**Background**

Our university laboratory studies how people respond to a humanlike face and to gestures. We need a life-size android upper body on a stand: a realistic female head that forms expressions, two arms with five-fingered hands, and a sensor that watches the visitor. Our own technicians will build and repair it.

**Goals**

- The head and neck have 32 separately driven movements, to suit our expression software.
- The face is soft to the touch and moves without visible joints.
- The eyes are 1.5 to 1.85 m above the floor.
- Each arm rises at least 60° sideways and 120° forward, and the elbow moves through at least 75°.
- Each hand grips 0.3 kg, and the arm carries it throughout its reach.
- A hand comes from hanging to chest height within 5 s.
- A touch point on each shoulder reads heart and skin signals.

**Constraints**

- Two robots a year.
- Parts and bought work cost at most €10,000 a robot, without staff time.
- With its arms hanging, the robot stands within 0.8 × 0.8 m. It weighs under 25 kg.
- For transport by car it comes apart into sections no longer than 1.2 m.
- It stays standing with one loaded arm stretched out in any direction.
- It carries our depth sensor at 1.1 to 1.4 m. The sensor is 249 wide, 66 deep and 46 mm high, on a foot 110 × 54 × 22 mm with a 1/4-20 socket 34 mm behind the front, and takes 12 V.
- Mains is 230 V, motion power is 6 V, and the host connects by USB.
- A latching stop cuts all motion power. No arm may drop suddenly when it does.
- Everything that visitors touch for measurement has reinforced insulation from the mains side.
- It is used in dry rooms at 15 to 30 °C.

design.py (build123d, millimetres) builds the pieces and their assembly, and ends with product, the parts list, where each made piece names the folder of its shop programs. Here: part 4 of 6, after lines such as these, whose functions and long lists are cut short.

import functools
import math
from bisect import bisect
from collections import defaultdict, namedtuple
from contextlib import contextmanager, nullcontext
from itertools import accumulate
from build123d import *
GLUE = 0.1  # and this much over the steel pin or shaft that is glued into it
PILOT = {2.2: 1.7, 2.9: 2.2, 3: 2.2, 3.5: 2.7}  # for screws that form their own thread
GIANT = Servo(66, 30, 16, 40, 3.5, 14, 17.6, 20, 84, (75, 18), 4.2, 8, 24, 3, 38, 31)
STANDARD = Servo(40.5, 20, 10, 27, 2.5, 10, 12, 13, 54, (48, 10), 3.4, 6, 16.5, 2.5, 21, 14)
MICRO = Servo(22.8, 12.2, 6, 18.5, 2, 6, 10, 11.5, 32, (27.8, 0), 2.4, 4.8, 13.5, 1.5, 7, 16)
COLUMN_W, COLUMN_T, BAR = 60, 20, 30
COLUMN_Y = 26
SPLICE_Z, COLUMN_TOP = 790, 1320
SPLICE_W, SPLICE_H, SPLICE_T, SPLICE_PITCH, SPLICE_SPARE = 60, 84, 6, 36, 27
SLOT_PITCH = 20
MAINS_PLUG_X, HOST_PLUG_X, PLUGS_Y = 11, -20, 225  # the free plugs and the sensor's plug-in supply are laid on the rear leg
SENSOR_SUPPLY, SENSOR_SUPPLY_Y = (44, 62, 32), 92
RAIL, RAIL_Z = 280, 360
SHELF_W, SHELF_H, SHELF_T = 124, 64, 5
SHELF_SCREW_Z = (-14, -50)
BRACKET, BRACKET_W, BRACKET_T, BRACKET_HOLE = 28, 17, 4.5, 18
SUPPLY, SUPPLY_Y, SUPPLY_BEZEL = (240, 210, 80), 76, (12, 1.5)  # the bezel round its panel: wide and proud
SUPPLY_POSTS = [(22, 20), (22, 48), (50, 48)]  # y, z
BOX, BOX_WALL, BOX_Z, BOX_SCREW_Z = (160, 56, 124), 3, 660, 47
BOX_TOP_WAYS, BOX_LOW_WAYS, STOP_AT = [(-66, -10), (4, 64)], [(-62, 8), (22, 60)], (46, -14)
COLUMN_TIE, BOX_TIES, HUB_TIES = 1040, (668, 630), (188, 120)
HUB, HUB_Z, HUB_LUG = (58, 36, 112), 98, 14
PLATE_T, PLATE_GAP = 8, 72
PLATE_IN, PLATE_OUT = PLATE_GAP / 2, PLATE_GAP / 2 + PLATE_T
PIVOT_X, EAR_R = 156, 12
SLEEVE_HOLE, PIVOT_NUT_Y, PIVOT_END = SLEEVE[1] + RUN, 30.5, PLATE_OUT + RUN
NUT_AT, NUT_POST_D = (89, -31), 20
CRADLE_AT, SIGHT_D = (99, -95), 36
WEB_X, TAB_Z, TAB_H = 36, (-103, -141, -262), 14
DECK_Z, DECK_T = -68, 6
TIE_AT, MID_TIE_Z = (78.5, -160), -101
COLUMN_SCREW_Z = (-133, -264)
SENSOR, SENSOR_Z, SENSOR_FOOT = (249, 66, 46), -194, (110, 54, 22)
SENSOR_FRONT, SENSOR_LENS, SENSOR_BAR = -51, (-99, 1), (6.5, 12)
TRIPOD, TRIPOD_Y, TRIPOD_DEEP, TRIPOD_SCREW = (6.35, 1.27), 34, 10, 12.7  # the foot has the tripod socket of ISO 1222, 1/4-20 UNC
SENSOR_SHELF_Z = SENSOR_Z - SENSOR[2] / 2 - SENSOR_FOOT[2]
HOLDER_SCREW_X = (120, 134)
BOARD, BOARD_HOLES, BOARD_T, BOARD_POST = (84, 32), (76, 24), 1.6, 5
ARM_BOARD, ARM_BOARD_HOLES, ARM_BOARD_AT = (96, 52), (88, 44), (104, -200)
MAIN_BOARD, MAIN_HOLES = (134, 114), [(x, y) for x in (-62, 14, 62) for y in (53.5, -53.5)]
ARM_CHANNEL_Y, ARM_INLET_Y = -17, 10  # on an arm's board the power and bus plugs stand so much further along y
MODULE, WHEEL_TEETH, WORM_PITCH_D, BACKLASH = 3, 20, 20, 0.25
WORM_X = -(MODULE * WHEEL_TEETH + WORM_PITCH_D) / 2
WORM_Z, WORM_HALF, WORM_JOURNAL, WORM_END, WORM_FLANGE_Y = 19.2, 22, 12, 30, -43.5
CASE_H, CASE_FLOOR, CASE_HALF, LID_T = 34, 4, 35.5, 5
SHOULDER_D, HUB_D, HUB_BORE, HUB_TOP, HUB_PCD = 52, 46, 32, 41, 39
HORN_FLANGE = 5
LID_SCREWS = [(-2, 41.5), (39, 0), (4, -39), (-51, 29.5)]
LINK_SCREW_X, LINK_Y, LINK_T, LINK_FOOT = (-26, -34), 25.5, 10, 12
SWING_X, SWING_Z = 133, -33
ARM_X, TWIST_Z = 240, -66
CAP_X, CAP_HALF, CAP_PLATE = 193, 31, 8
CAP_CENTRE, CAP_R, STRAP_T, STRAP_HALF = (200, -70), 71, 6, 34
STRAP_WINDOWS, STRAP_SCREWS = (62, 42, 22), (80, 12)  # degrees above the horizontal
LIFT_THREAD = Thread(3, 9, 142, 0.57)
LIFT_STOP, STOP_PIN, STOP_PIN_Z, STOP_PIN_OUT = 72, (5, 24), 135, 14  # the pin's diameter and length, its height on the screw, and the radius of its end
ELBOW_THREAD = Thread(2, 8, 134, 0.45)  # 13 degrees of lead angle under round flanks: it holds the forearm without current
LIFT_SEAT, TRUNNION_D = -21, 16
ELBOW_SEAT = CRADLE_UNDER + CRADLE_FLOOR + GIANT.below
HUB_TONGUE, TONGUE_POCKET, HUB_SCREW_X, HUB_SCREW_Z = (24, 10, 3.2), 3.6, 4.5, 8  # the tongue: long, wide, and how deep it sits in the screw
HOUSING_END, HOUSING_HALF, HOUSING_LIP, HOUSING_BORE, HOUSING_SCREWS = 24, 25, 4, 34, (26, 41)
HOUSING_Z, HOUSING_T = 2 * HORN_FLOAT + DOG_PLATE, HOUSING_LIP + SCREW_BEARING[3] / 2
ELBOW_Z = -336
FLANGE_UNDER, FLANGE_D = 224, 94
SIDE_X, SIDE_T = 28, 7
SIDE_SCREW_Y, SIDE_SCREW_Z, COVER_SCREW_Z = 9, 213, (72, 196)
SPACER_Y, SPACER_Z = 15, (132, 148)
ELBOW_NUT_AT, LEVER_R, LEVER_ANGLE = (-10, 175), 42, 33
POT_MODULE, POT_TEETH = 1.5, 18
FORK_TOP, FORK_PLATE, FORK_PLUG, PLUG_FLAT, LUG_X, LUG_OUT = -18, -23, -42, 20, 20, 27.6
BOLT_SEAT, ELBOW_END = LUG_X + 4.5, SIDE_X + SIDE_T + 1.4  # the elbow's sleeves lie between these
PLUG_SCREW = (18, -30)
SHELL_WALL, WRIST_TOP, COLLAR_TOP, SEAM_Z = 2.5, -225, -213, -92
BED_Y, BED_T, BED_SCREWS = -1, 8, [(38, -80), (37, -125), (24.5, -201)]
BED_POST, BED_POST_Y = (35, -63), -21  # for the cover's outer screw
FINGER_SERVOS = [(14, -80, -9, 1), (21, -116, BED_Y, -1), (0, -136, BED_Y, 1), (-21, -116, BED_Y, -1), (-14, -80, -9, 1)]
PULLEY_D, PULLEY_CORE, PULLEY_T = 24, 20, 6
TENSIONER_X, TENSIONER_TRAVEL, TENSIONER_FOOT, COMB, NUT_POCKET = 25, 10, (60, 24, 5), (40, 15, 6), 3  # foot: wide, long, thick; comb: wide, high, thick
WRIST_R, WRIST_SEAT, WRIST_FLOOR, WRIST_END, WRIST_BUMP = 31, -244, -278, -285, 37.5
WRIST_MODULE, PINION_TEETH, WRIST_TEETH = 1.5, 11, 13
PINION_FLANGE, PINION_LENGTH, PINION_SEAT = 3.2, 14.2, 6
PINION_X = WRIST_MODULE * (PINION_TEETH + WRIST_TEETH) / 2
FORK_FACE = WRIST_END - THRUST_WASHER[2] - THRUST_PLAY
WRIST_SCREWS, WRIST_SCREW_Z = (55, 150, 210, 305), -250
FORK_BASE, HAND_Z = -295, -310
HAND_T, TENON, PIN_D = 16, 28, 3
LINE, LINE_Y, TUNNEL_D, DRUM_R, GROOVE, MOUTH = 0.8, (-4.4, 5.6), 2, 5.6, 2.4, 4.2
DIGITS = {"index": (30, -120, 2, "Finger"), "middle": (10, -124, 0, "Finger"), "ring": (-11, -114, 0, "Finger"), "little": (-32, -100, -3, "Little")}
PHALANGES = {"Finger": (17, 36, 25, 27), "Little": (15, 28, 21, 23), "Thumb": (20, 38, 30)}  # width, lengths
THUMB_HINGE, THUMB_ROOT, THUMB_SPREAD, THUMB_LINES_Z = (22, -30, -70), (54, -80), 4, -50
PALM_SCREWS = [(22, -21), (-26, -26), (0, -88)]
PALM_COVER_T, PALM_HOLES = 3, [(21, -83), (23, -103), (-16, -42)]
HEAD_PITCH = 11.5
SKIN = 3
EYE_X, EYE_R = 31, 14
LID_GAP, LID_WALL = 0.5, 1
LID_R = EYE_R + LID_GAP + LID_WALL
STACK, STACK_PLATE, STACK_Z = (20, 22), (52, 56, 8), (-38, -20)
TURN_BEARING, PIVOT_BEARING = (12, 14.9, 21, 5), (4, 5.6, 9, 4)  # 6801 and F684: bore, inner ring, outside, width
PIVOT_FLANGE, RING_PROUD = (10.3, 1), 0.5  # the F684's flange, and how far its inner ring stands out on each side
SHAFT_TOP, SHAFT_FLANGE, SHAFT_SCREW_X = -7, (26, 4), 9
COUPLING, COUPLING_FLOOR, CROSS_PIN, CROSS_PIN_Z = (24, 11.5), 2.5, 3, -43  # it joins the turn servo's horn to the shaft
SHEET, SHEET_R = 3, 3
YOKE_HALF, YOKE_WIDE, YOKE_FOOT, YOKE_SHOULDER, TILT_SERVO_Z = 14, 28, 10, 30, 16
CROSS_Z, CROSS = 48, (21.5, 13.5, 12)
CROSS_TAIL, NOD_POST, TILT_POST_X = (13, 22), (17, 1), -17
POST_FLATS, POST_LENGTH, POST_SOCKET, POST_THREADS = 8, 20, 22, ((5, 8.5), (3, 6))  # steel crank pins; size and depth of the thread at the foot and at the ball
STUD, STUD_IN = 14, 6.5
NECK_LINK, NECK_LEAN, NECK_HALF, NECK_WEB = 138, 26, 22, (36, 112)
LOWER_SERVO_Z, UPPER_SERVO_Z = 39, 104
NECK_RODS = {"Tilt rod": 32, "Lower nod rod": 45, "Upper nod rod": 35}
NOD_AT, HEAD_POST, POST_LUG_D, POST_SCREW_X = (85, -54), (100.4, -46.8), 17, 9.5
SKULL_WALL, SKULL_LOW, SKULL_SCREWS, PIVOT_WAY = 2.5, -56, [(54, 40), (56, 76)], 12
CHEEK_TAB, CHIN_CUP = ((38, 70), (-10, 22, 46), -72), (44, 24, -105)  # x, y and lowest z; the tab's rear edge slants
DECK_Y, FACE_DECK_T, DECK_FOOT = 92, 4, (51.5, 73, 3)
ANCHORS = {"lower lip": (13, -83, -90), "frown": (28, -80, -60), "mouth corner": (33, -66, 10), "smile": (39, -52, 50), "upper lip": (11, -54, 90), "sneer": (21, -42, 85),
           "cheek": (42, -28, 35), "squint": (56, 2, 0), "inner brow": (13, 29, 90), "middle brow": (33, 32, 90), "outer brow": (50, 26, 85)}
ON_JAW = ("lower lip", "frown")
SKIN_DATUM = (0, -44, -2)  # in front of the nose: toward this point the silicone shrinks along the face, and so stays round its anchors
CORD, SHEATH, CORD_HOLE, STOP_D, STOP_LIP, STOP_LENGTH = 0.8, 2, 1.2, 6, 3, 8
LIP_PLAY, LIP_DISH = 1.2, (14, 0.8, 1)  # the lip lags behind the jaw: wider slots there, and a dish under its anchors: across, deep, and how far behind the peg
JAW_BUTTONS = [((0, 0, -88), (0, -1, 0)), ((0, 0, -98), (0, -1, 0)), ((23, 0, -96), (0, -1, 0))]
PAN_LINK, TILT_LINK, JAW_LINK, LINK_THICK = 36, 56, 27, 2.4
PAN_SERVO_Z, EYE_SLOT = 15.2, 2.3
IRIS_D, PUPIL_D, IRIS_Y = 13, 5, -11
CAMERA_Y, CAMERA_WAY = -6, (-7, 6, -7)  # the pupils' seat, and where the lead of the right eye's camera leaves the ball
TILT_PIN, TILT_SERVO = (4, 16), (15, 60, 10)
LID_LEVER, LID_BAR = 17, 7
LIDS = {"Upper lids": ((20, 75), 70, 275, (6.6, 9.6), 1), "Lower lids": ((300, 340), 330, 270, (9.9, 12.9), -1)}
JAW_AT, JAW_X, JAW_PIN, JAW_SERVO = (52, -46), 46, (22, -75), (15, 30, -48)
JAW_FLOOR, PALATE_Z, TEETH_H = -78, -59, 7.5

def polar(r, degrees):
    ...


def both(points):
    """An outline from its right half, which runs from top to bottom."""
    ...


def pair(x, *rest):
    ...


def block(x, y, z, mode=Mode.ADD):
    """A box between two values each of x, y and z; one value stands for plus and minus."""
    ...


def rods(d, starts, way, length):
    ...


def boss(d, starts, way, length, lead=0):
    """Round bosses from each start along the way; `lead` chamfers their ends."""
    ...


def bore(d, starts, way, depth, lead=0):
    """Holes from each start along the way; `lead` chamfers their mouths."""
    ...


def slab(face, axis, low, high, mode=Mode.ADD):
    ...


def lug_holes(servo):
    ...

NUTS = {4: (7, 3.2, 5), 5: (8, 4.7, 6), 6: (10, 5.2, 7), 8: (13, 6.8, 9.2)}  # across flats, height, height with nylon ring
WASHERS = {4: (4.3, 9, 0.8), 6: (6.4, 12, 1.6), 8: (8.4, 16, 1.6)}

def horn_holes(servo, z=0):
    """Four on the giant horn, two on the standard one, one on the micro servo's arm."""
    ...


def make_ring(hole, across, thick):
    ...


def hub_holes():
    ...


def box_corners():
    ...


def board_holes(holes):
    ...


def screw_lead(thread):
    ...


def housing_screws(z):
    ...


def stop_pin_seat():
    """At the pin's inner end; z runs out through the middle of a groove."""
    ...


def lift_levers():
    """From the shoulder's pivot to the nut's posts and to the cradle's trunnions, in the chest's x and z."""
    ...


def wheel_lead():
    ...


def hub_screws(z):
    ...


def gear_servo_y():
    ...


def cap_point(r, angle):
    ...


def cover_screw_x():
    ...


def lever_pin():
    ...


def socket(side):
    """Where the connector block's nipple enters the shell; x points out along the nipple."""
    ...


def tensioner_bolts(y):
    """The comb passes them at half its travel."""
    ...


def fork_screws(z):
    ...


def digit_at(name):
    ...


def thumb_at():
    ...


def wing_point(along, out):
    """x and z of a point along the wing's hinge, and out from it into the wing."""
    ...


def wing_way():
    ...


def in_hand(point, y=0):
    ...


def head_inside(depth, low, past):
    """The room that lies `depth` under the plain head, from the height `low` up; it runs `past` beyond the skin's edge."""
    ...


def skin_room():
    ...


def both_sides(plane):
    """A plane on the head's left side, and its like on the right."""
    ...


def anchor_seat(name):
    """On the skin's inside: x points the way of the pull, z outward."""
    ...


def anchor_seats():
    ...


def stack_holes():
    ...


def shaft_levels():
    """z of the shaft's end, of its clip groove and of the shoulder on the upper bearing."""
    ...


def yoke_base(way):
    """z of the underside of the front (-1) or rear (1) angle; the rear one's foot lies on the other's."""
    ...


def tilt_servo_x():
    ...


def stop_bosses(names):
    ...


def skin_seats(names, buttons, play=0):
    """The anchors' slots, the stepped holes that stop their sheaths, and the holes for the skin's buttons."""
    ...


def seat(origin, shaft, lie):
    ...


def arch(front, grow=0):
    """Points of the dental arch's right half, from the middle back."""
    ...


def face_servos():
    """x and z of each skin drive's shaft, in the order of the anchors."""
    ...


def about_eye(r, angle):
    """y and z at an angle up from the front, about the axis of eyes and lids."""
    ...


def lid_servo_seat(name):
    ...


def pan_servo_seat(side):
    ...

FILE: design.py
def make_eyeball():
    """It looks along -y; its link lies toward +x."""
    with BuildPart() as part:
        Sphere(EYE_R, rotation=(90, 0, 0))
        block(20, (6, 20), 20, Mode.SUBTRACT)
        block(11.2, (-3.5, 6), EYE_SLOT, Mode.SUBTRACT)
        block(20, (-1.2, 6), EYE_SLOT, Mode.SUBTRACT)
        bore(IRIS_D + 0.1, [(0, IRIS_Y, 0)], (0, -1, 0), 5)
        bore(PUPIL_D + 0.1, [(0, CAMERA_Y, 0)], (0, -1, 0), EYE_R)
        bore(1.8, [(0, CAMERA_Y - 1, 0)], Vector(CAMERA_WAY) - Vector(0, CAMERA_Y - 1, 0), 20)
        bore(2 + GLUE, [(0, 0, -6), (MICRO.horn_pcd / 2, 0, -6)], (0, 0, 1), 22)
    return part.part


def eye_insert(hole, across):
    with BuildPart() as part:
        Sphere(EYE_R)
        add(make_ring(hole, across, 5).moved(Pos(0, 0, -IRIS_Y)) if hole else rods(across, [(0, 0, -CAMERA_Y)], (0, 0, 1), EYE_R), mode=Mode.INTERSECT)
    return part.part


def make_iris():
    return eye_insert(PUPIL_D + 0.1, IRIS_D)


def make_pupil():
    return eye_insert(0, PUPIL_D)

def lids(name):
    """Two shells on one bar, with two hubs on the eyes' axis and a lever."""
    edges, bar, lever, hub, lever_side = LIDS[name]
    wedge = [(0, 0), about_eye(25, edges[0]), about_eye(25, edges[1])]
    with BuildPart() as part:
        with Locations(pair(EYE_X, 0, 0)):
            Sphere(LID_R, rotation=(0, 90, 0))
        slab(wedge, "x", -EYE_X - LID_R + 0.8, EYE_X + LID_R - 0.8, Mode.INTERSECT)
        boss(2.6, [(-EYE_X + 11, *about_eye(LID_BAR, bar - math.copysign(4, bar - sum(edges) / 2)))], (1, 0, 0), 2 * EYE_X - 22)
        with Locations(pair(EYE_X, 0, 0)):
            Sphere(LID_R - LID_WALL, rotation=(0, 90, 0), mode=Mode.SUBTRACT)
        for side, in pair(1):
            for r, angle in [(LID_BAR, bar)] + [(LID_LEVER, lever)] * (side == lever_side):
                with BuildSketch(mode=Mode.PRIVATE) as arm:
                    SlotCenterPoint(about_eye(r / 2, angle), about_eye(r, angle), 4.6 if r > LID_BAR else 3)
                    Circle(3)
                slab(arm.sketch, "x", *sorted(side * x for x in hub))
        bore(2.3, [(-50, 0, 0)], (1, 0, 0), 100)
        bore(PILOT[2.2], [(-14, *about_eye(LID_LEVER, lever))], (1, 0, 0), 28)
    return part.part


def make_upper_lids():
    return lids("Upper lids")


def make_lower_lids():
    return lids("Lower lids")


def link(length):
    with BuildPart() as part:
        with BuildSketch():
            SlotCenterPoint((length / 2, 0), (length, 0), 4.6)
            with Locations((0, 0), (length, 0)):
                Circle(1.2, mode=Mode.SUBTRACT)
        extrude(amount=LINK_THICK)
    return part.part


def make_eye_link():
    return link(PAN_LINK)


def make_tilt_link():
    return link(TILT_LINK)


def make_jaw_link():
    return link(JAW_LINK)


def make_jaw():
    """Its cup lies in the skin's chin, which is buttoned to it."""
    (y, z), low, (cup_x, cup_y, cup_z) = JAW_AT, JAW_FLOOR - 3, CHIN_CUP
    floor = Solid.make_box(140, 140, 10, Plane(origin=(-70, -70, low)))
    with BuildPart() as part:
        add(skin_room())
        block(cup_x, (-40, cup_y), (cup_z, JAW_FLOOR), Mode.INTERSECT)
        add(head_inside(SKIN + SKULL_WALL, cup_z - 1, 12) - floor - stop_bosses(ON_JAW), mode=Mode.SUBTRACT)
        slab(both([(JAW_X, 40), (JAW_X, 30), (cup_x - 2, cup_y - 4)]), "z", low, JAW_FLOOR)
        skin_seats(ON_JAW, JAW_BUTTONS, LIP_PLAY)
        add([plane * rods(LIP_DISH[0], [(-LIP_DISH[2], 0, -LIP_DISH[1])], (0, 0, 1), 6)[0] for plane in both_sides(anchor_seat(ON_JAW[0]))], mode=Mode.SUBTRACT)
        for way, in pair(1):
            span = sorted((way * (JAW_X - 4), way * JAW_X))
            slab([(y - 4, z + 1), (y + 4, z - 2), (40, low), (30, low)], "x", *span)
            boss(9, [(span[0], y, z)], (1, 0, 0), 4)
        bore(3.3, [(-JAW_X, y, z)], (1, 0, 0), 2 * JAW_X)
        block((-1.2, 3.2), (JAW_PIN[0] - 8, JAW_PIN[0] + 8), (low, JAW_FLOOR), Mode.SUBTRACT)
        block((-5.5, -1.5), (JAW_PIN[0] - 3.5, JAW_PIN[0] + 3.5), (JAW_FLOOR, JAW_PIN[1] + 3))
        bore(PILOT[2.2], [(-5.5, *JAW_PIN)], (1, 0, 0), 4)
    return part.part


def make_dental_arch():
    outer, inner = both(arch(-15, 2.5)[::-1][:-1]), both(arch(-15, -2.5)[::-1][:-1])
    outer, inner = ([Vector(p) for p in (*row[:5], arch(-15, grow)[0], *row[5:])] for row, grow in ((outer, 2.5), (inner, -2.5)))
    with BuildPart() as part:
        slab(Face(Wire([Edge.make_spline(outer), Edge.make_line(outer[-1], inner[-1]), Edge.make_spline(inner), Edge.make_line(inner[0], outer[0])])), "z", 0, TEETH_H)
        bore(1.2, [(p.X, p.Y - 0.1, 0) for p in outer[1:-1]], (0, 0, 1), TEETH_H)
    return part.part


# ---- Placing. Each copy is entered once, with its body and its step in the order of assembly

X, Y, Z = Vector(1, 0, 0), Vector(0, 1, 0), Vector(0, 0, 1)
places, bodies, steps = defaultdict(list), defaultdict(list), [[]]
joins, joints, stops, loops, couples, drives, tools, bends, cables, frames = [], [], [], [], [], [], [], [], [], {}
# pieces that both sides share: on the right they are turned round about z, or turned over through their thickness
TURNED_ROUND = {"Front cover", "Rear cover", "Elbow fork", "Forearm shell", "Servo bed", "Tensioner", "Pulley", "Thumb middle", "Thumb tip",
                *(f"{size} {part}" for size in ("Finger", "Little") for part in ("base", "middle", "tip"))}
TURNED_OVER = {"Shoulder link": LINK_T, "Shoulder plate": CAP_PLATE, "Shoulder strap": 0}


def numbers(vector, digits=9):
    return [round(v, digits) + 0 for v in vector]


class Frame:
    """Coordinates on one body. On the right side (hand -1) y is turned round, so that one description serves both sides."""

    def __init__(self, body, at, hand=1):
        self.body, self.at, self.hand = body, at, hand

    def own(self, v):
        x, y, z = v
        return Vector(x, self.hand * y, z)

    def point(self, p=(0, 0, 0)):
        return (self.at * Pos(self.own(p))).position

    def way(self, v):
        return (self.point(v) - self.point()).normalized()

    def local(self, p):
        return self.own((self.at.inverse() * Pos(p)).position)

    def frame(self, origin=(0, 0, 0), z=Z, x=None):
        x = x or (Y if abs(Vector(z).X) > 0.9 else X)
        return Frame(self.body, self.at * Plane(self.own(origin), x_dir=self.own(x), z_dir=self.own(z)).location, self.hand)

    def moved(self, location):
        plane = Plane(location)
        return self.frame(plane.origin, plane.z_dir, plane.x_dir)

    def turn(self, angle, axis=Z):
        return self.moved(Location((0, 0, 0), axis, angle)) if angle else self

    def named(self, name):
        frames[name] = self
        return self

    def hinge(self, name, axis, limits=None, angle=0, **more):
        """A new body that turns about this frame's origin; it is drawn at `angle` within its limits."""
        joints.append({"name": name, "type": "hinge", "on": self.body, "moves": name, "at": numbers(self.point()), "axis": numbers(self.way(axis) * self.hand),
                       **({"range": [round(limit - angle, 2) for limit in limits]} if limits else {}), **more})
        return Frame(name, self.at, self.hand).turn(angle, axis).named(name)

    def enter(self, piece):
        at = self
        if self.hand < 0 and piece in TURNED_ROUND:
            at = self.frame(x=-X)
        elif self.hand < 0 and piece in TURNED_OVER:
            at = self.frame((0, 0, TURNED_OVER[piece]), -Z)
        places[piece].append(at.at)
        bodies[self.body].append(copy := f"{piece}-{len(places[piece])}")
        return copy

    def step(self, copies, come, travel, **more):
        steps[-1].append({"put": copies, **({"from": numbers(self.way(come)), "travel": travel} if travel and steps[-1] else {}), **more})

    def put(self, piece, travel=0, come=Z, **more):
        self.step([copy := self.enter(piece)], come, travel, **more)
        return copy

    def path(self, *moves):
        return [numbers(self.point(move) - self.point()) for move in moves]

    def screws(self, piece, points, head=Z, travel=0):
        """Fasteners with their heads toward `head`, put in one step."""
        sunk = Vector(head) * (0.15 if piece.startswith("Countersunk") else 0)
        copies = [self.frame(Vector(p) - sunk, head).enter(piece) for p in points]
        self.step(copies, head, travel or 2 + (float(piece.split("x")[-1]) if piece[-1].isdigit() and "x" in piece else 12))
        return copies

    @contextmanager
    def group(self, name, come, travel, **more):
        """What is put inside is built aside, and then comes in as one."""
        steps.append([])
        yield
        built = steps.pop()
        steps[-1].append({"group": name, "steps": built})
        steps[-1].append({"put": ["@" + name], **({"from": numbers(self.way(come)), "travel": travel} if any("put" in s for s in steps[-1]) else {}), **more})


def join(how, first, *others):
    joins.extend([first, other, how] for other in others)


def copies(piece, shape):
    return [at * shape for at in places[piece]]


def servo(seat, size, output, travel, come=Z, **more):
    """A servo on its seat, with its output in the frame `output`."""
    seat.step(unit := [seat.enter(f"{size} servo"), output.enter(f"{size} horn")], come, travel, **more)
    return unit


def lug_screws(seat, size, piece, head=Z):
    seat.screws(piece, [(x, y, size.lug if head.Z > 0 else 0) for x, y in lug_holes(size)], head)


def potentiometer(seat, shaft, holder):
    seat.step(unit := [seat.enter("Potentiometer"), shaft.enter("Potentiometer shaft")], -Z, 16)
    join("glue", unit[0], holder)
    return unit[1]


def drive(joint, by, rated, peak, speed):
    drives.append({"joint": joint.body, "by": by, "rated": round(rated, 2), "peak": round(peak, 2), "speed": round(speed)})


def couple(follower, driver, ratio, teeth=None):
    """By the teeth of two copies, or else by a tendon."""
    couples.append({"follows": follower.body, "drive": driver.body, "ratio": ratio, **({"between": teeth} if teeth else {"cable": True})})


def crank_angle(seat, radius, pin, length, near):
    """The angle at which a horn stands when its rod of this length reaches the pin; of the two, the one toward `near`."""
    p = seat.local(pin)
    toward, span = math.degrees(math.atan2(p.Y, p.X)), math.hypot(p.X, p.Y)
    spread = math.degrees(math.acos((radius ** 2 + span ** 2 - length ** 2) / (2 * radius * span)))
    return max(toward - spread, toward + spread, key=lambda a: Vector(polar(1, a)).dot(near))


# ---- Stand and chest, put together

def slot_nuts(frame, series, points, face, along, travel):
    """Nuts slid into a profile's slots from its end."""
    frame.step([frame.frame(p, face, along).enter(f"Slot nut {series}") for p in points], along, travel)


def corner(frame):
    frame.put("Corner bracket", 30, X + Z)
    frame.screws("Button screw M5x10", [(BRACKET_HOLE, 0, BRACKET_T)], Z)
    frame.screws("Button screw M5x10", [(BRACKET_T, 0, BRACKET_HOLE)], X)


def build_stand(floor):
    column, half, leg_nut = floor.frame((0, COLUMN_Y, 0)).named("column"), COLUMN_T / 2, COLUMN_T + BRACKET_HOLE
    shelf_top, splice_z = RAIL_Z - BAR / 2, [SPLICE_Z + z for z, in pair(SPLICE_PITCH / 2)]
    column.put("Lower column")
    for way, leg in ((-1, "Front leg"), (1, "Rear leg")):
        slot_nuts(column, 20, pair(SLOT_PITCH, way * half, leg_nut), Y * way, -Z, 50)
        slot_nuts(column, 20, [(way * COLUMN_W / 2, 0, BAR + BRACKET_HOLE)], X * way, -Z, 60)
        with column.group(leg.lower(), Y * way, 20):
            column.frame((0, way * half, half), Y * way).put(leg)
            slot_nuts(column, 20, pair(SLOT_PITCH, way * (half + BRACKET_HOLE), COLUMN_T), Z, Y * -way, 30)
        with column.group(f"crossbar {'left' if way > 0 else 'right'}", X * way, 20):
            column.frame((way * COLUMN_W / 2, 0, BAR / 2), X * way).put("Crossbar")
            slot_nuts(column, 30, [(way * (COLUMN_W / 2 + BRACKET_HOLE), 0, BAR)], Z, X * -way, 30)
        for x, in pair(SLOT_PITCH):
            corner(column.frame((x, way * half, COLUMN_T), Z, Y * way))
        corner(column.frame((way * COLUMN_W / 2, 0, BAR), Z, X * way))
    shelf = [at for z in SHELF_SCREW_Z for at in pair(SLOT_PITCH, half, shelf_top + z)]
    box = [(0, half, BOX_Z + z) for z, in pair(BOX_SCREW_Z)]
    hub = [(0, half, HUB_Z + z) for z in hub_holes()]
    slot_nuts(column, 20, hub + shelf + box, Y, Z, SPLICE_Z)
    for way, in pair(1):
        slot_nuts(column, 20, pair(SLOT_PITCH, way * half, splice_z[1]), Y * way, Z, 30)
    with column.group("upper column", Z, 20):
        column.frame((0, 0, SPLICE_Z)).put("Upper column")
        for way, in pair(1):
            slot_nuts(column, 20, pair(SLOT_PITCH, way * half, splice_z[0]), Y * way, -Z, 30)
    for way, in pair(1):
        column.frame((0, way * half, SPLICE_Z), Y * way).put("Splice plate", 20)
        column.screws("Button screw M5x10", [at for z in splice_z for at in pair(SLOT_PITCH, way * (half + SPLICE_T), z)], Y * way)
    column.frame((0, half + SHELF_T, shelf_top), -Y).put("Shelf plate", 20, -Z)
    column.screws("Button screw M5x10", [(x, y + SHELF_T, z) for x, y, z in shelf], Y)
    rails = []
    for x, in pair((COLUMN_W + BAR) / 2):
        under = column.frame((x, half + SHELF_T, shelf_top), -Z, Y)
        under.put("Corner bracket", 30, X)
        under.screws("Button screw M5x16", [(BRACKET_T, 0, BRACKET_HOLE)], X)
        under.screws("Nut M5", [(-SHELF_T, 0, BRACKET_HOLE)], -X)
        rails.append(column.frame((x, -half, RAIL_Z), Y).put("Shelf rail", 20, X * math.copysign(1, x)))
        slot_nuts(under, 30, [(BRACKET_HOLE, 0, 0)], Z, -X, 60)
        under.screws("Button screw M5x10", [(BRACKET_HOLE, 0, BRACKET_T)], Z)
    supply = floor.frame((0, SUPPLY_Y, RAIL_Z + BAR / 2)).named("supply")
    join("rests", case := supply.put("Bench supply", 20), *rails)
    join("press", case, *(supply.frame((-SUPPLY[0] / 2 - 10, y, z), -X).put("Banana plug", 14) for y, z in SUPPLY_POSTS[:2]))
    tie = lambda piece, z: column.frame((0, 0, z)).put(piece, in_place="tied")
    join("tie", tie("Splice cable tie", SPLICE_Z), "Splice plate-1")
    join("tie", tie("Cable tie", COLUMN_TIE), "Upper column-1")
    for z in (*BOX_TIES, *HUB_TIES):
        join("tie", tie("Short cable tie", z), "Lower column-1")
    column.frame((0, half, HUB_Z)).named("hub").put("Sensor adapter", 20, Y)
    column.screws("Button screw M5x8", [(x, y + BOX_WALL, z) for x, y, z in hub], Y, 45)
    for piece, x, y in (("Mains plug", MAINS_PLUG_X, PLUGS_Y), ("USB plug", HOST_PLUG_X, PLUGS_Y), ("Sensor supply", 0, SENSOR_SUPPLY_Y)):
        join("rests", floor.frame((x, y, COLUMN_T)).put(piece, 30), "Rear leg-1")
    case = column.frame((0, half, BOX_Z)).named("control box")
    case.put("Control box", 20, Y)
    case.screws("Button screw M5x8", [(0, BOX_WALL, z) for z, in pair(BOX_SCREW_Z)], Y)
    board = case.frame((0, BOX_WALL + BOARD_POST + 2, 0), Y).named("main board")
    board.put("Main board", 55)
    board.screws("Tapping screw 2.9x6.5", [(x, y, BOARD_T) for x, y in MAIN_HOLES])
    lid = case.frame((0, BOX[1], 0), Y)
    with lid.group("control lid", Z, 40):
        lid.put("Control lid")
        lid.frame((*STOP_AT, BOX_WALL)).named("stop button").put("Stop button", 36)
        lid.frame((*STOP_AT, 0), -Z).put("Ring nut", 36)
    lid.screws("Tapping screw 2.9x9.5", [(x, y, BOX_WALL) for x, y in box_corners()])


def build_chest_back(chest):
    screws = [at for z in COLUMN_SCREW_Z for at in pair(SLOT_PITCH, PLATE_IN, z)]
    slot_nuts(chest, 20, screws, Y, Z, 160)
    chest.frame((0, PLATE_OUT, 0), -Y).put("Rear plate", 20, -Z)
    chest.screws("Button screw M5x12", [(x, PLATE_OUT, z) for x, _, z in screws], Y)
    for x, in pair(WEB_X):
        chest.frame((x - PLATE_T / 2, 0, 0), X).put("Web", 20, -X)
    chest.frame((0, 0, SENSOR_SHELF_Z - DECK_T)).put("Sensor shelf", 75, -Y)
    for side, x in (("left", ARM_BOARD_AT[0]), ("right", -ARM_BOARD_AT[0])):
        back = chest.frame((x, PLATE_OUT, ARM_BOARD_AT[1]), Y)
        back.screws("Board spacer", [(x, y, 0) for x, y in board_holes(ARM_BOARD_HOLES)])
        back.frame((0, 0, BOARD_POST)).named(f"{side} board").put("Arm board", 20)
        back.frame((0, ARM_INLET_Y, BOARD_POST)).named(f"{side} inlet")
        back.screws("Tapping screw 2.9x13", [(x, y, BOARD_POST + BOARD_T) for x, y in board_holes(ARM_BOARD_HOLES)])


def build_chest_front(chest):
    ties, washer = pair(*TIE_AT), WASHERS[6][2]
    chest.screws("Tie spacer", [(x, PLATE_IN, z) for x, z in (*ties, (0, MID_TIE_Z))], -Y)
    chest.frame((0, -PLATE_IN, 0), -Y).put("Front plate", 20)
    chest.screws("Cap screw M6x100", [(0, -PLATE_OUT, MID_TIE_Z)], -Y)
    chest.screws("Threaded rod M6x110", [(x, -55, z) for x, z in ties], -Y)
    for way, points in ((-1, ties), (1, [*ties, (0, MID_TIE_Z)])):
        chest.screws("Washer M6", [(x, way * PLATE_OUT, z) for x, z in points], Y * way, 15)
        chest.screws("Lock nut M6", [(x, way * (PLATE_OUT + washer), z) for x, z in points], Y * way)
    chest.frame((0, SENSOR_FRONT, SENSOR_Z)).named("sensor").put("Depth sensor", 70, -Y)
    chest.screws("Tripod screw", [(0, SENSOR_FRONT + TRIPOD_Y, SENSOR_SHELF_Z - DECK_T)], -Z, 70)


# ---- Arms, put together

LIFT_RANGE, SWING_RANGE, TWIST_RANGE, ELBOW_RANGE, WRIST_RANGE = (0, LIFT_STOP), (-30, 150), (-70, 70), (10, 95), (-20, 90)
Pose = namedtuple("Pose", "twist elbow wrist thumb")
POSES = {"left": Pose(-3, 33, -8, 0), "right": Pose(2, 21, 52, 0.5)}
# stall torque in N m and degrees a second, at 6 V; a servo holds a third of its stall torque for long
GIANT_RATING, LIFT_RATING, STANDARD_RATING, NECK_RATING, MICRO_RATING = (2.4, 430), (4.7, 400), (1.1, 400), (2.5, 430), (0.22, 600)
WORM_SHARE = 0.45  # efficiency of the greased printed worm
CURL, THUMB_CURL, WING_CURL = (80, 85, 70), (70, 24, 90), 15


def geared(rating, ratio, share=1.0):
    """Rated torque, peak torque and speed behind a gearing."""
    return rating[0] * ratio * share / 3, rating[0] * ratio * share, rating[1] / ratio


def pulley_turn(digit):
    """Degrees of the pulley for a digit's whole curl."""
    curl = sum(THUMB_CURL) if digit == "thumb" else sum(CURL) + WING_CURL * (digit == "little")
    return round(curl * (2 * DRUM_R + LINE) / (PULLEY_CORE + LINE), 1)


def gearbox(case, side, name, way, limits, angle=0, nuts=()):
    """Case, servo, worm, wheel, potentiometer and lid; the wheel turns about z times `way`."""
    body = case.named(f"{side} {name} case").put(f"{side.title()} {name} case")
    if nuts:
        case.step([nut.enter("Nut M8") for nut in nuts], Z, 22)
    wheel = case.hinge(f"{side} {name}", Z * way, limits, angle)
    seat = case.frame((WORM_X, gear_servo_y(), WORM_Z), Y, X).named(f"{side} {name} servo")
    ratio = WHEEL_TEETH * way * case.hand
    output = seat.hinge(f"{side} {name} worm", Z, angle=ratio * angle)
    with case.group(f"{side} {name} servo", Z, 45):
        unit = servo(seat, "Giant", output, 0)
        flange = output.frame((0, 0, GIANT.horn))
        worm = flange.put("Worm", 10)
        for x, y, z in horn_holes(GIANT, HORN_FLANGE):  # they are set in from the side, under the thread
            flange.frame((x, y, z)).put("Pan screw M3x8", path=flange.path((0, 0, 9), (x, y, 0)))
    lug_screws(seat, GIANT, "Tapping screw 3.5x13", -Z)
    teeth = wheel.put("Worm wheel", 35, lead=wheel_lead(), at=numbers(case.point()))
    join("press", potentiometer(case, wheel, body), teeth)
    case.put(f"{side.title()} {name} lid", 15)
    case.screws("Countersunk screw 3x16", [(x, y, CASE_H + LID_T) for x, y in LID_SCREWS])
    couple(output, wheel, ratio, [worm, teeth])
    drive(wheel, unit, *geared(GIANT_RATING, WHEEL_TEETH, WORM_SHARE))
    return wheel


def screw_drive(pin, name, pieces, thread, seat_z, nut_at, post, holder):
    """A cradle that swivels about y of `pin`, and its servo, whose screw runs in a nut that swivels on the body `holder`. Returns the servo, the nut, the screw and its frame."""
    (cradle_piece, size, screw_piece, nut_piece), reach, lead = pieces, pin.local(nut_at), screw_lead(thread)
    cradle = pin.hinge(f"{name} cradle", Y, angle=math.degrees(math.atan2(reach.X, reach.Z)))
    seat, run = cradle.frame((0, 0, seat_z)).named(f"{name} servo"), reach.length - seat_z - GIANT.horn
    output = seat.hinge(f"{name} screw", Z, angle=-pin.hand * 360 * run / lead)
    cradle.put(cradle_piece)
    unit = servo(seat, size, output, 75)
    lug_screws(seat, GIANT, "Tapping screw 3.5x13")
    flange, housing = output.frame((0, 0, GIANT.horn)), seat.frame((0, 0, GIANT.horn + HOUSING_Z))
    flange.screws("Cap screw M3x4", horn_holes(GIANT), travel=14)
    with housing.group(f"{name} screw and bearing", Z, 10):
        lower = housing.put("Bearing housing")
        inner, outer = bearing(housing.frame((0, 0, HOUSING_LIP)), 6805, output.body, lower), bodies[cradle.body][-1]
        join("press", outer, housing.frame((0, 0, 2 * HOUSING_T), -Z).put("Bearing housing", 10, -Z))
        join("press", inner, flange.put("Screw hub", 20, -Z))
        screw = flange.put(screw_piece, 10)
        flange.screws("Tapping screw 3.5x25", pair(HUB_SCREW_X, 0, HUB_SCREW_Z), -Z, 35)
    housing.screws("Tapping screw 3.5x25", housing_screws(2 * HOUSING_T))
    nut = Frame(f"{name} nut", cradle.frame((0, 0, reach.length)).at, pin.hand)
    at, axis = numbers(nut_at), numbers(cradle.way(Z))
    copy = nut.put(nut_piece, thread.length - run + 45, lead=lead, at=at)
    joints.append({"name": nut.body, "type": "screw", "on": output.body, "moves": nut.body, "at": at, "axis": axis, "pitch": lead})
    loops.extend({"between": [nut.body, holder], "at": numbers(nut.point((0, y, 0))), "axis": numbers(cradle.way(Y))} for y, in pair(post))
    return unit, copy, screw, flange


def screw_rating(rating, thread, nut, pin, limits):
    """Torques at the shortest lever that the screw has about its joint, and speed at the longest; the cradle's pin turns, the nut stays."""
    pins = [pin.rotate(Axis.Z, limits[0] + (limits[1] - limits[0]) * k / 10) for k in range(11)]
    ratios = [2 * math.pi * nut.cross(p).length / (p - nut).length / screw_lead(thread) for p in pins]
    return *geared(rating, min(ratios), thread.efficiency)[:2], rating[1] / max(ratios)


def build_lift(chest, side):
    """The swing gearbox with the drive that lifts it; they go between the chest's plates as one."""
    lift = chest.frame((PIVOT_X, 0, 0)).hinge(f"{side} lift", -Y, LIFT_RANGE)
    shoulder = lift.frame((-PIVOT_X, 0, 0))
    case = shoulder.frame((SWING_X, 0, SWING_Z), X, Z)
    with chest.group(f"{side} shoulder", -Y, 120):
        with case.group(f"{side} swing gearbox", Z, 0):
            wheel = gearbox(case, side, "swing", -1, SWING_RANGE, nuts=[lift.frame((0, y, 0), Y * math.copysign(1, y)) for y, in pair(PIVOT_NUT_Y - NUTS[8][1])])
        with chest.group(f"{side} lift drive", -X, 10):
            unit, nut, screw, foot = screw_drive(shoulder.frame((CRADLE_AT[0], 0, CRADLE_AT[1])), f"{side} lift", ("Lift cradle", "Lift", "Drive screw", "Lift nut"), LIFT_THREAD, LIFT_SEAT,
                                                 chest.point((NUT_AT[0], 0, NUT_AT[1])), PLATE_IN + PLATE_T / 2, chest.body)
            join("glue", screw, pin := Frame(foot.body, foot.at).moved(stop_pin_seat().location).put("Pin {}x{}".format(*STOP_PIN), STOP_PIN[1]))
            stops.append({"joint": lift.body, "at": LIFT_STOP, "between": [pin, nut]})
        for way, in pair(1):
            lift.frame((0, way * LINK_Y + (way > 0) * LINK_T, 0), -Y).put("Shoulder link", 12, Z * -way)
            case.screws("Tapping screw 3.5x22", [(x, -way * (LINK_Y + LINK_T / 2), -LINK_FOOT) for x in LINK_SCREW_X], -Z)
    drive(lift, unit, *screw_rating(LIFT_RATING, LIFT_THREAD, *lift_levers(), LIFT_RANGE))
    return wheel


def build_pivot(chest, side):
    lift, back = frames[f"{side} lift"], chest.frame((PIVOT_X, PLATE_OUT, 0), Y, -X)
    for way, in pair(1):
        join("press", lift.frame((0, way * PIVOT_NUT_Y, 0), Y * way).put("Pivot sleeve", 16), f"{side.title()} swing case-1")
    lift.screws("Threaded rod M8x35", [(0, -57, 0)], -Y)
    lift.screws("Washer M8", [(0, -PIVOT_END, 0)], -Y, 15)
    lift.screws("Lock nut M8", [(0, -PIVOT_END - WASHERS[8][2], 0)], -Y, 15)
    head, rear_nut = lift.frame((0, PIVOT_END, 0), Y), next(copy for copy in bodies[lift.body] if copy.startswith("Nut M8"))
    join("glue", bolt := head.put("Hex bolt M8x25", 27), rear_nut)  # thread locker
    join("press", bolt, coupling := head.put("Pot coupling", 8))
    holder = back.put("Pot holder", 24)
    back.screws("Tapping screw 2.9x13", [(PIVOT_X - x, 0, 6) for x in HOLDER_SCREW_X], travel=30)
    join("press", potentiometer(back.frame((0, 0, 22), -Z), lift.frame((0, PLATE_OUT + 22, 0), -Y), holder), coupling)


def straight_stop(link, root, angle=0):
    """The nose on a knuckle's back meets the next piece when the joint is straight."""
    stops.append({"joint": link.body, "at": -angle, "between": [next(copy for copy in bodies[body] if copy.split()[-1].startswith(("palm", "wing", "base", "middle", "tip"))) for body in (link.body, root.body)]})


def build_digit(root, name, pieces, lengths, angles, poses, pin_way, pin):
    """Phalanges, each hinged on the one before; returns their frames and ranges."""
    made = []
    for k, (piece, length, limit, angle) in enumerate(zip(pieces, lengths, angles, poses)):
        link = root.hinge(f"{name} {k + 1}", -X, (0, limit), angle)
        copy = link.put(piece, 20, -Z)
        long = int(pin.split("x")[-1])
        join("glue", copy, link.frame((-pin_way * long / 2, 0, 0), X * pin_way).put(pin, long + 2))
        straight_stop(link, root, angle)
        made.append((link, limit))
        root = link.frame((0, 0, -length))
    return made


def build_finger(palm, side, name, pin_way):
    size = DIGITS[name][3]
    wide, *lengths = PHALANGES[size]
    return build_digit(palm.moved(digit_at(name)), f"{side} {name}", [f"{size} {part}" for part in ("base", "middle", "tip")], lengths, CURL, (0, 0, 0), pin_way, f"Pin 3x{wide - 1}")


def build_hand(palm, side):
    """Returns the chain of joints that each of the five pulleys works."""
    body, share = palm.named(f"{side} hand").put(f"{side.title()} palm"), POSES[side].thumb
    chains = {"middle": build_finger(palm, side, "middle", -1), "index": build_finger(palm, side, "index", 1)}
    root = in_hand(wing_point(0, 0))
    wing = palm.frame(root).hinge(f"{side} wing", -Vector(wing_way()), (0, WING_CURL)).frame(-Vector(root)).named(f"{side} wing")
    with palm.group(f"{side} wing", -Y, 20):
        wing.put("Palm wing" if side == "left" else "Right palm wing")
        straight_stop(wing, palm)
        chains.update(ring=build_finger(wing, side, "ring", 1), little=[*build_finger(wing, side, "little", -1), (wing, WING_CURL)])
    join("glue", body, palm.frame(root, wing_way(), Y).put("Pin 3x50", 55, -Z))
    x = THUMB_HINGE[0]
    base = palm.frame((x, 0, 0)).hinge(f"{side} thumb", -Z, (0, THUMB_CURL[0]), share * THUMB_CURL[0]).frame((-x, 0, 0)).named(f"{side} thumb")
    with base.group(f"{side} thumb", X, 25):
        base.put("Thumb base" if side == "left" else "Right thumb base")
        straight_stop(base, palm, share * THUMB_CURL[0])
        chains["thumb"] = [(base, THUMB_CURL[0]),
                           *build_digit(base.moved(thumb_at()), f"{side} thumb", ["Thumb middle", "Thumb tip"], PHALANGES["Thumb"][1:], THUMB_CURL[1:], [share * a for a in THUMB_CURL[1:]], 1, "Pin 3x20")]
    join("glue", body, palm.frame((x, 0, THUMB_HINGE[2] - 5)).put("Pin 3x50", 65))
    palm.put(f"{side.title()} hand cover", 10, Y)
    palm.screws("Countersunk screw 3x12", [in_hand(at, HAND_T / 2 + PALM_COVER_T) for at in PALM_SCREWS], Y)
    tools.append({"on": body, "at": numbers(palm.point((0, -25, -95))), "payload_kg": 0.3})
    return chains


def build_wrist(forearm, side):
    wrist, angle, ratio = forearm.frame(x=-X).named(f"{side} wrist housing"), POSES[side].wrist, WRIST_TEETH / PINION_TEETH
    wrist.put("Wrist housing")
    hand = forearm.hinge(f"{side} wrist", Z, WRIST_RANGE, angle).frame(x=-Y)
    seat = wrist.frame((PINION_X, 0, WRIST_SEAT), -Z, -X).named(f"{side} wrist servo")
    output = seat.hinge(f"{side} wrist pinion", Z, angle=ratio * (angle - 90))
    unit = servo(seat, "Standard", output, 30)
    lug_screws(seat, STANDARD, "Tapping screw 2.9x9.5")
    horn = output.frame((0, 0, STANDARD.horn))
    horn.screws("Pan screw M3x4", horn_holes(STANDARD))
    pinion = horn.put("Wrist pinion", 8)
    horn.screws("Pan screw M3x12", [(0, 0, PINION_SEAT)], travel=22)
    with wrist.group(f"{side} wrist cap", -Z, 35):
        wrist.put("Wrist cap")
        gear = hand.put("Wrist gear", 45)
        hand.frame((0, 0, FORK_FACE)).put("Thrust washer", 10, -Z)
        hand.put("Wrist fork", 10, -Z)
        hand.screws("Tapping screw 2.9x13", fork_screws(FORK_FACE - 4), -Z, 40)
    for a in WRIST_SCREWS:
        wrist.screws("Countersunk screw 3x8", [(*polar(WRIST_R - 0.3, a), WRIST_SCREW_Z)], Vector(polar(1, a)))
    couple(output, hand, ratio, [pinion, gear])
    drive(hand, unit, *geared(STANDARD_RATING, ratio, 0.85))
    return hand.frame((0, 0, HAND_Z))

def build_forearm(forearm, side):
    forearm.put("Forearm shell")
    pulleys = {}
    with forearm.group(f"{side} servo bed", -Y, 45):
        forearm.put("Servo bed")
        for digit, (x, z, y, lie) in zip(("thumb", *DIGITS), FINGER_SERVOS):
            seat = forearm.frame((x, y, z), -Y, Z * lie).named(f"{side} {digit} servo")
            output = seat.hinge(f"{side} {digit} pulley", Z, (0, pulley_turn(digit)), pulley_turn(digit) * POSES[side].thumb * (digit == "thumb"))
            pulleys[digit] = output, servo(seat, "Standard", output, 30)
            lug_screws(seat, STANDARD, "Tapping screw 2.9x9.5")
        for output, _ in pulleys.values():
            output.frame((0, 0, STANDARD.horn)).put("Pulley", 10)
            output.screws("Pan screw M3x8", pair(STANDARD.horn_pcd / 2, 0, STANDARD.horn + PULLEY_T))
        forearm.put("Tensioner", 25, -Y)
        forearm.screws("Washer M4", tensioner_bolts(BED_Y - TENSIONER_FOOT[2]), -Y)
        forearm.screws("Cap screw M4x20", tensioner_bolts(BED_Y - TENSIONER_FOOT[2] - WASHERS[4][2]), -Y)
        forearm.screws("Lock nut M4", tensioner_bolts(BED_Y + BED_T - NUT_POCKET), Y)
    forearm.screws("Tapping screw 2.9x16", [at for x, z in BED_SCREWS for at in pair(x, BED_Y, z)], -Y)
    with forearm.group(f"{side} elbow fork", Z, 25):
        fork = forearm.put("Elbow fork")
        bolts = {way: forearm.frame((way * BOLT_SEAT, 0, 0), X * -way, Y).put("Hex bolt M8x20", path=forearm.path((-way * 27, 0, 0), (0, 0, 30))) for way, in pair(1)}
    with forearm.group(f"{side} wrist", -Z, 20):
        palm = build_wrist(forearm, side)
    forearm_screws(forearm, 1)
    with palm.group(f"{side} hand", -Z, 30):
        chains = build_hand(palm, side)
    palm.screws("Cap screw M4x50", [(TENON / 2 + 8, 0, 0)], X)
    palm.screws("Lock nut M4", [(-TENON / 2 - 8, 0, 0)], -X)
    for digit, ((first, limit), *rest) in chains.items():
        (output, unit), turn = pulleys[digit], pulley_turn(digit)
        for link, travel in (*rest, (output, turn)):
            couple(link, first, travel / limit)
        drive(first, unit, *geared(STANDARD_RATING, turn / (limit + sum(travel for _, travel in rest)), 0.6)[:2], STANDARD_RATING[1] * limit / turn)
    return fork, bolts


def forearm_screws(forearm, way):
    forearm.screws("Countersunk screw 3x20", pair(PLUG_SCREW[0], way * (PLUG_FLAT + 9), PLUG_SCREW[1]), Y * way, 28)
    forearm.screws("Countersunk screw 3x8", [(0, way * (WRIST_R + 0.7), (WRIST_TOP + COLLAR_TOP) / 2)], Y * way)


def build_elbow(arm, side):
    """Forearm, screw drive and both sides of the upper arm."""
    angle = POSES[side].elbow
    forearm = arm.hinge(f"{side} elbow", -X, ELBOW_RANGE, angle)
    with forearm.group(f"{side} forearm", -Z, 0):
        fork, bolts = build_forearm(forearm, side)
    pin = forearm.frame((0, *lever_pin()), Z, Y)
    with arm.group(f"{side} elbow drive", Z - Y, 60):
        unit, *_ = screw_drive(pin, f"{side} elbow", ("Elbow cradle", "Giant", "Elbow screw", "Elbow nut"), ELBOW_THREAD, ELBOW_SEAT, arm.point((0, *ELBOW_NUT_AT)), SIDE_X + SIDE_T / 2, arm.body)
    join("glue", fork, forearm.frame((-10, *lever_pin()), X).put("Pin 4x20", 22))
    forearm.put("Forearm cover" if side == "left" else "Right forearm cover", path=forearm.path((0, -11, 0), (0, -35, -25)))
    forearm.screws("Countersunk screw 3x12", [in_hand(BED_POST, BED_POST_Y - 5.5)], -Y, 22)
    forearm_screws(forearm, -1)
    arm.frame((SIDE_X, 0, 0), X, Z).put("Arm side", 20)
    arm.frame((0, SPACER_Y, 0)).put("Arm spacer", 20, Y)
    with arm.group(f"{side} inner side", -X, 20):
        inner = arm.frame((-SIDE_X, 0, 0), -X, Z).put("Arm side")
        seat = arm.frame((-SIDE_X - SIDE_T, 0, POT_MODULE * POT_TEETH), X, -Z).named(f"{side} elbow pot")
        gear = seat.hinge(f"{side} elbow pot gear", Z, angle=angle)
        join("glue", potentiometer(seat, gear, inner), teeth := gear.frame((0, 0, SIDE_T + 0.4)).put("Pot gear", 10))
    for way, in pair(1):
        arm.screws("Countersunk screw 3x16", [(way * (SIDE_X + SIDE_T), SPACER_Y, z) for z in SPACER_Z], X * way)
        sleeve, _, nut = (forearm.frame((way * x, 0, 0), X * way).put(piece, 22) for piece, x in (("Elbow sleeve", BOLT_SEAT), ("Washer M8", ELBOW_END), ("Dome nut M8", ELBOW_END + WASHERS[8][2])))
        join("press", sleeve, fork)
        join("glue", nut, bolts[way])  # thread locker
    couple(gear, forearm, 1, [teeth, fork])
    drive(forearm, unit, *screw_rating(GIANT_RATING, ELBOW_THREAD, Vector(ELBOW_NUT_AT), Vector(lever_pin()), [-a for a in ELBOW_RANGE]))


def build_arm(wheel, side):
    """All that the swing wheel carries."""
    flange = wheel.put("Swing flange", 10)
    wheel.screws("Tapping screw 3.5x16", hub_screws(HUB_TOP + 5), travel=40)
    cap = wheel.frame((-SWING_Z, 0, -SWING_X), X, Z).named(f"{side} cap")
    plates = [cap.frame((0, CAP_HALF, 0), -Y).put("Shoulder plate", 12, -Z)]
    with cap.group(f"{side} twist gearbox", -Y, 80):
        case = cap.frame((ARM_X, 0, TWIST_Z), -Z, X)
        hub = gearbox(case, side, "twist", 1, TWIST_RANGE, POSES[side].twist)
    plates.append(cap.frame((0, CAP_PLATE - CAP_HALF, 0), -Y).put("Shoulder plate", 12))
    for plate in plates:
        join("glue", plate, flange, f"{side.title()} twist case-1")
    cap.frame(z=-Y).put("Shoulder strap", 20, X + Y)
    for angle in STRAP_SCREWS:
        x, z = cap_point(CAP_R + STRAP_T - 0.2, angle)
        cap.screws("Countersunk screw 3x12", [(x, y, z) for y, in pair(CAP_HALF - CAP_PLATE / 2)], Vector(in_hand(polar(1, angle))))
    join("glue", plates[0], cap.frame((CAP_X + 12, CAP_HALF, -31), Y, Z).named(f"{side} patch").put("Touch patch", 10))
    arm = hub.frame((0, 0, TWIST_Z - ELBOW_Z), -Z, X).named(f"{side} upper arm")
    arm.put("Twist flange", 10, -Z)
    arm.screws("Tapping screw 3.5x16", hub_screws(FLANGE_UNDER), -Z, 45)
    with arm.group(f"{side} elbow", -Z, 60):
        build_elbow(arm, side)
    for way, in pair(1):
        arm.screws("Countersunk screw 3x16", [(way * (SIDE_X + SIDE_T), y, SIDE_SCREW_Z) for y, in pair(SIDE_SCREW_Y)], X * way)
    join("glue", frames[f"{side} elbow"].moved(socket(side).location).named(f"{side} block").put("Connector block", 12, X), f"Forearm shell-{len(places['Forearm shell'])}")
    for way, piece in ((-1, "Front cover"), (1, "Rear cover")):
        arm.put(piece, 50, Y * way)
        for out, in pair(1):
            arm.screws("Countersunk screw 3x12", [(out * cover_screw_x(), way * SIDE_SCREW_Y, z) for z in COVER_SCREW_Z], X * out, 20)


# ---- Neck and head, put together

TURN_RANGE, TILT_RANGE, LOWER_NOD_RANGE, UPPER_NOD_RANGE = (-45, 45), (-20, 20), (-15, 15), (-8, 25)
GAZE_RANGE, PAN_RANGE, JAW_RANGE, PULL_RANGE = (-20, 20), (-30, 30), (-2, 12), (35, 155)
LID_RANGES = {"Upper lids": (-8, 30), "Lower lids": (-10, 8)}


def bearing(at, size, inner_body, seat, travel=10, come=Z):
    """Both rings of a ball bearing, the outer one pressed into its seat; returns the inner one."""
    at.step(rings := [at.enter(f"Outer ring {size}"), Frame(inner_body, at.at).enter(f"Inner ring {size}")], come, travel)
    join("press", rings[0], seat)
    return rings[1]


def pivots(block, axis, half, fork_body, cheeks):
    """Flanged bearings go into the cheeks from outside, and a screw draws each inner ring on to the block."""
    for way, cheek in zip((1, -1), cheeks):
        out = block.frame(axis * (way * (half + RING_PROUD)), axis * way)
        bearing(Frame(fork_body, out.at), 684, block.body, cheek)
        out.screws("Cap screw M4x10", [(0, 0, PIVOT_BEARING[3] + RING_PROUD)])


def rod_drive(seat, name, size, pin, length, near, travel, come=Z):
    """A servo whose horn reaches a pin by a rod; returns the servo, the horn's frame and the rod's, on the horn's face."""
    spec = MICRO if size == "Micro" else STANDARD
    output = seat.named(f"{name} servo").hinge(f"{name} horn", Z, angle=crank_angle(seat, spec.horn_pcd / 2, pin, length, near))
    unit = servo(seat, size, output, travel, come)
    end = output.frame((spec.horn_pcd / 2, 0, spec.horn))
    reach = end.local(pin)
    return unit, end, end.hinge(f"{name} rod", Z, angle=math.degrees(math.atan2(reach.Y, reach.X)))


def pivot_screw(at, host, piece, height):
    """A rod turns under its head, so it is set with thread locker and not drawn tight."""
    join("glue", host, *at.screws(piece, [(0, 0, height)]))


def close_loop(rod, length, body):
    loops.append({"between": [rod.body, body], "at": numbers(rod.point((length, 0, 1))), "axis": numbers(rod.way(Z))})


def neck_servo(seat, joint, piece, post, near):
    unit, end, rod = rod_drive(seat, joint.body, "Neck", post.point(), NECK_RODS[piece], near, 32)
    lug_screws(seat, STANDARD, "Pan screw M3x6")
    drive(joint, unit, *geared(NECK_RATING, 2.3, 0.9))
    return end, rod, piece, post


def cross_post(at):
    """A crank pin, drawn down on the cross over a stud."""
    stud, = at.screws("Threaded rod M5x14", [(0, 0, STUD - STUD_IN)])
    join("glue", stud, pin := at.put("Post", 10))  # thread locker
    return pin


def neck_rod(end, rod, piece, post, pin):
    rod.frame((0, 0, 0.05)).put(piece, 8)
    pivot_screw(end, bodies[end.body][0], "Pan screw M3x6", 3.1)
    pivot_screw(post, pin, "Pan screw M3x8", POST_LENGTH + 3.1)
    close_loop(rod, NECK_RODS[piece], post.body)


def build_neck_base(chest):
    (_, groove, shoulder), plate_t = shaft_levels(), STACK_PLATE[2]
    chest.frame((0, 0, DECK_Z - DECK_T)).put("Neck deck")
    turn = chest.hinge("neck turn", Z, TURN_RANGE)
    seat = chest.frame((0, 0, DECK_Z)).named("neck turn servo")
    unit = servo(seat, "Neck", turn.frame((0, 0, DECK_Z)), 30)
    lug_screws(seat, STANDARD, "Tapping screw 2.9x9.5")
    horn = turn.frame((0, 0, DECK_Z + STANDARD.horn))
    coupling = horn.put("Neck coupling", 10)
    horn.screws("Pan screw M3x6", horn_holes(STANDARD, COUPLING_FLOOR), travel=20)
    chest.screws("Long spacer", [(x, y, DECK_Z) for x, y in stack_holes()])
    with chest.group("neck bearings", Z, 10):
        upper = chest.frame((0, 0, STACK_Z[1])).put("Bearing plate")
        rings = [bearing(chest.frame((0, 0, shoulder - TURN_BEARING[3])), 6801, turn.body, upper)]
        shaft = turn.put("Neck shaft", 50)
        chest.screws("Short spacer", [(x, y, STACK_Z[1]) for x, y in stack_holes()], -Z)
        lower = chest.frame((0, 0, STACK_Z[0] + plate_t), -Z).put("Bearing plate", 30)
        rings.append(bearing(chest.frame((0, 0, STACK_Z[0])), 6801, turn.body, lower, 25, -Z))
        join("snap", shaft, turn.frame((0, 0, groove + 0.05)).put("Clip", 20, -X))
    join("press", shaft, *rings)
    join("press", turn.frame((0, -COUPLING[0] / 2, CROSS_PIN_Z), Y).put("Pin 3x24", 26, -Z), coupling, shaft)
    chest.screws("Cap screw M4x70", [(x, y, STACK_Z[1] + plate_t) for x, y in stack_holes()])
    chest.screws("Lock nut M4", [(x, y, DECK_Z - DECK_T) for x, y in stack_holes()], -Z)
    drive(turn, unit, *geared(NECK_RATING, 1))
    return turn


def build_neck(turn):
    angles = turn.put("Front yoke", 10), turn.put("Rear yoke", 10)
    turn.screws("Pan screw M3x10", pair(SHAFT_SCREW_X, 0, yoke_base(1) + SHEET))
    middle = turn.frame((0, 0, CROSS_Z))
    cross = middle.hinge("neck tilt", Y, TILT_RANGE)
    link = cross.hinge("lower nod", X, LOWER_NOD_RANGE).turn(NECK_LEAN, X).named("neck link")
    top = link.frame((0, 0, NECK_LINK))
    head = top.hinge("upper nod", X, UPPER_NOD_RANGE).turn(-NECK_LEAN - HEAD_PITCH, X).frame((0, -NOD_AT[0], -NOD_AT[1])).named("head")
    tilt = neck_servo(turn.frame((tilt_servo_x(), -YOKE_HALF - SHEET, TILT_SERVO_Z), -Y, X), cross, "Tilt rod", cross.frame((TILT_POST_X, -CROSS[1], 0), -Y), -X)
    cross.put("Neck cross", 20)
    pivots(cross, Y, CROSS[1], turn.body, angles[::-1])
    neck_rod(*tilt, cross_post(tilt[-1]))
    with link.group("neck link", Z, 30):
        cheeks = [link.put("Neck link")] * 2
        lower = neck_servo(link.frame((NECK_HALF + SHEET, 0, LOWER_SERVO_Z), X, Z), link, "Lower nod rod", cross.frame((CROSS[0], *NOD_POST), X), -Y)
        upper = neck_servo(link.frame((-NECK_HALF - SHEET, 0, UPPER_SERVO_Z), -X, -Z), head, "Upper nod rod", head.frame((-CROSS[0], *HEAD_POST), -X), Y)
    pivots(cross, X, CROSS[0], link.body, cheeks)
    neck_rod(*lower, cross_post(lower[-1]))
    with head.group("head", Z, 30):
        skull = build_head(head)
    pivots(head.frame((0, *NOD_AT)), X, CROSS[0], link.body, cheeks)
    neck_rod(*upper, "Head post-1")
    with head.group("skin", -Y, 180, in_place="opened"):
        head.step(anchors := [head.moved(plane.location).enter("Skin anchor") for plane in anchor_seats()], Z, 0)
        skin = head.frame(SKIN_DATUM).put("Skin", in_place="poured")
    join("overmould", skin, *anchors)
    join("snap", skin, skull)
    join("glue", skin, *(head.put(f"{side} {hair}", 10, -Y) for side in ("Left", "Right") for hair in ("brow", "lashes")))
    bends.extend([skin, other] for other in ("Jaw-1", "Front plate-1", "Bearing plate-1"))  # the chin is buttoned to the jaw and goes with it; the bib's free rim gives way to the plates in a deep nod


def link_servo(seat, joint, pin, length, near, lever, come=-Z, link=None):
    """A micro servo on its posts, with the link from its horn to a pin of the joint's body; a link that is named is screwed on beforehand."""
    with seat.group(f"{joint.body} servo", come, 25) if link else nullcontext():
        unit, end, rod = rod_drive(seat, joint.body, "Micro", pin.point(), length, near, 25, come)
        if link:
            fit_link(end, rod, link)
    lug_screws(seat, MICRO, "Tapping screw 2.2x6.5", -Z)
    drive(joint, unit, *geared(MICRO_RATING, lever / (MICRO.horn_pcd / 2), 0.9))
    close_loop(rod, length, joint.body)
    return end, rod


def fit_link(end, rod, piece, gap=0.3, come=Z, travel=6):
    rod.frame((0, 0, gap)).put(piece, travel, come)
    pivot_screw(end, bodies[end.body][0], "Pan screw M2x5", gap + LINK_THICK + 0.2)


def build_eyes(head):
    bracket = head.put("Eye bracket")
    gaze = head.hinge("gaze", X, GAZE_RANGE)
    lids = {name: head.hinge(name.lower(), X, LID_RANGES[name]) for name in LIDS}
    balls, tilt_pin = {}, gaze.frame((-1.5, *TILT_PIN), X)
    tilt = link_servo(head.moved(seat(TILT_SERVO, (-1, 0, 0), (0, 0, -1))), gaze, tilt_pin, TILT_LINK, -X, math.hypot(*TILT_PIN), Y)
    with head.group("eye frame", Z, 50):
        gaze.put("Eye frame")
        for side, way in (("left", 1), ("right", -1)):
            eye = gaze.frame((way * EYE_X, 0, 0)).hinge(f"{side} eye", Z, PAN_RANGE)
            ball = eye.frame(z=Z * way, x=X * way).named(f"{side} eyeball")
            pin = ball.frame((MICRO.horn_pcd / 2, 0, -6))
            ends = link_servo(gaze.moved(pan_servo_seat(way)), eye, pin, PAN_LINK, -X, MICRO.horn_pcd / 2, Y * way)
            with ball.group(f"{side} eyeball", -Y, 20):
                white = ball.put("Eyeball")
                join("glue", white, *(ball.frame(z=-Y).put(piece, 10) for piece in ("Iris", "Pupil" if way > 0 else "Eye camera")))
            balls[white] = ball, pin, ends
    for name, lid in lids.items():
        lid.put(name, 30, -Y)
    join("glue", bracket, head.frame((-13, 0, 0), X).put("Pin 2x26", 62))
    for white, (ball, pin, ends) in balls.items():
        fit_link(*ends, "Eye link", 0.5, -X, 55)
        join("glue", white, ball.frame((0, 0, -6)).put("Pin 2x16", 22), pin.put("Pin 2x16", 22))
    for name, (_, _, lever, hub, side) in LIDS.items():
        pin = lids[name].frame((side * hub[1], *about_eye(LID_LEVER, lever)), X * side)
        link_servo(head.moved(lid_servo_seat(name)), lids[name], pin, PAN_LINK, Y * -side, LID_LEVER, link="Eye link")
        pin.screws("Tapping screw 2.2x6.5", [(0, 0, LINK_THICK + 0.5)])
    fit_link(*tilt, "Tilt link", come=Y)
    tilt_pin.screws("Tapping screw 2.2x6.5", [(0, 0, LINK_THICK + 0.5)])


def build_face_deck(head):
    head.put("Face deck")
    for (x, z), name in zip(face_servos(), (f"{side} {name}" for name in ANCHORS for side in ("left", "right"))):
        seat = head.frame((x, DECK_Y + FACE_DECK_T, z), Y, Z).named(f"{name} servo")
        output = seat.frame(x=-X).hinge(name, Z * -math.copysign(1, x), PULL_RANGE, PULL_RANGE[0])
        way_in = {"travel": 0, "path": seat.path((0, 0, 20), (0, -math.copysign(2, x), 0), (0, 0, 45))} if "outer brow" in name else {"travel": 25}  # past the rear frame's posts
        drive(output, servo(seat, "Micro", output, **way_in), *geared(MICRO_RATING, 1))
        lug_screws(seat, MICRO, "Tapping screw 2.2x6.5")
        output.screws("Pan screw M2x3", horn_holes(MICRO, MICRO.horn + CORD))  # the cord is set to length under its head
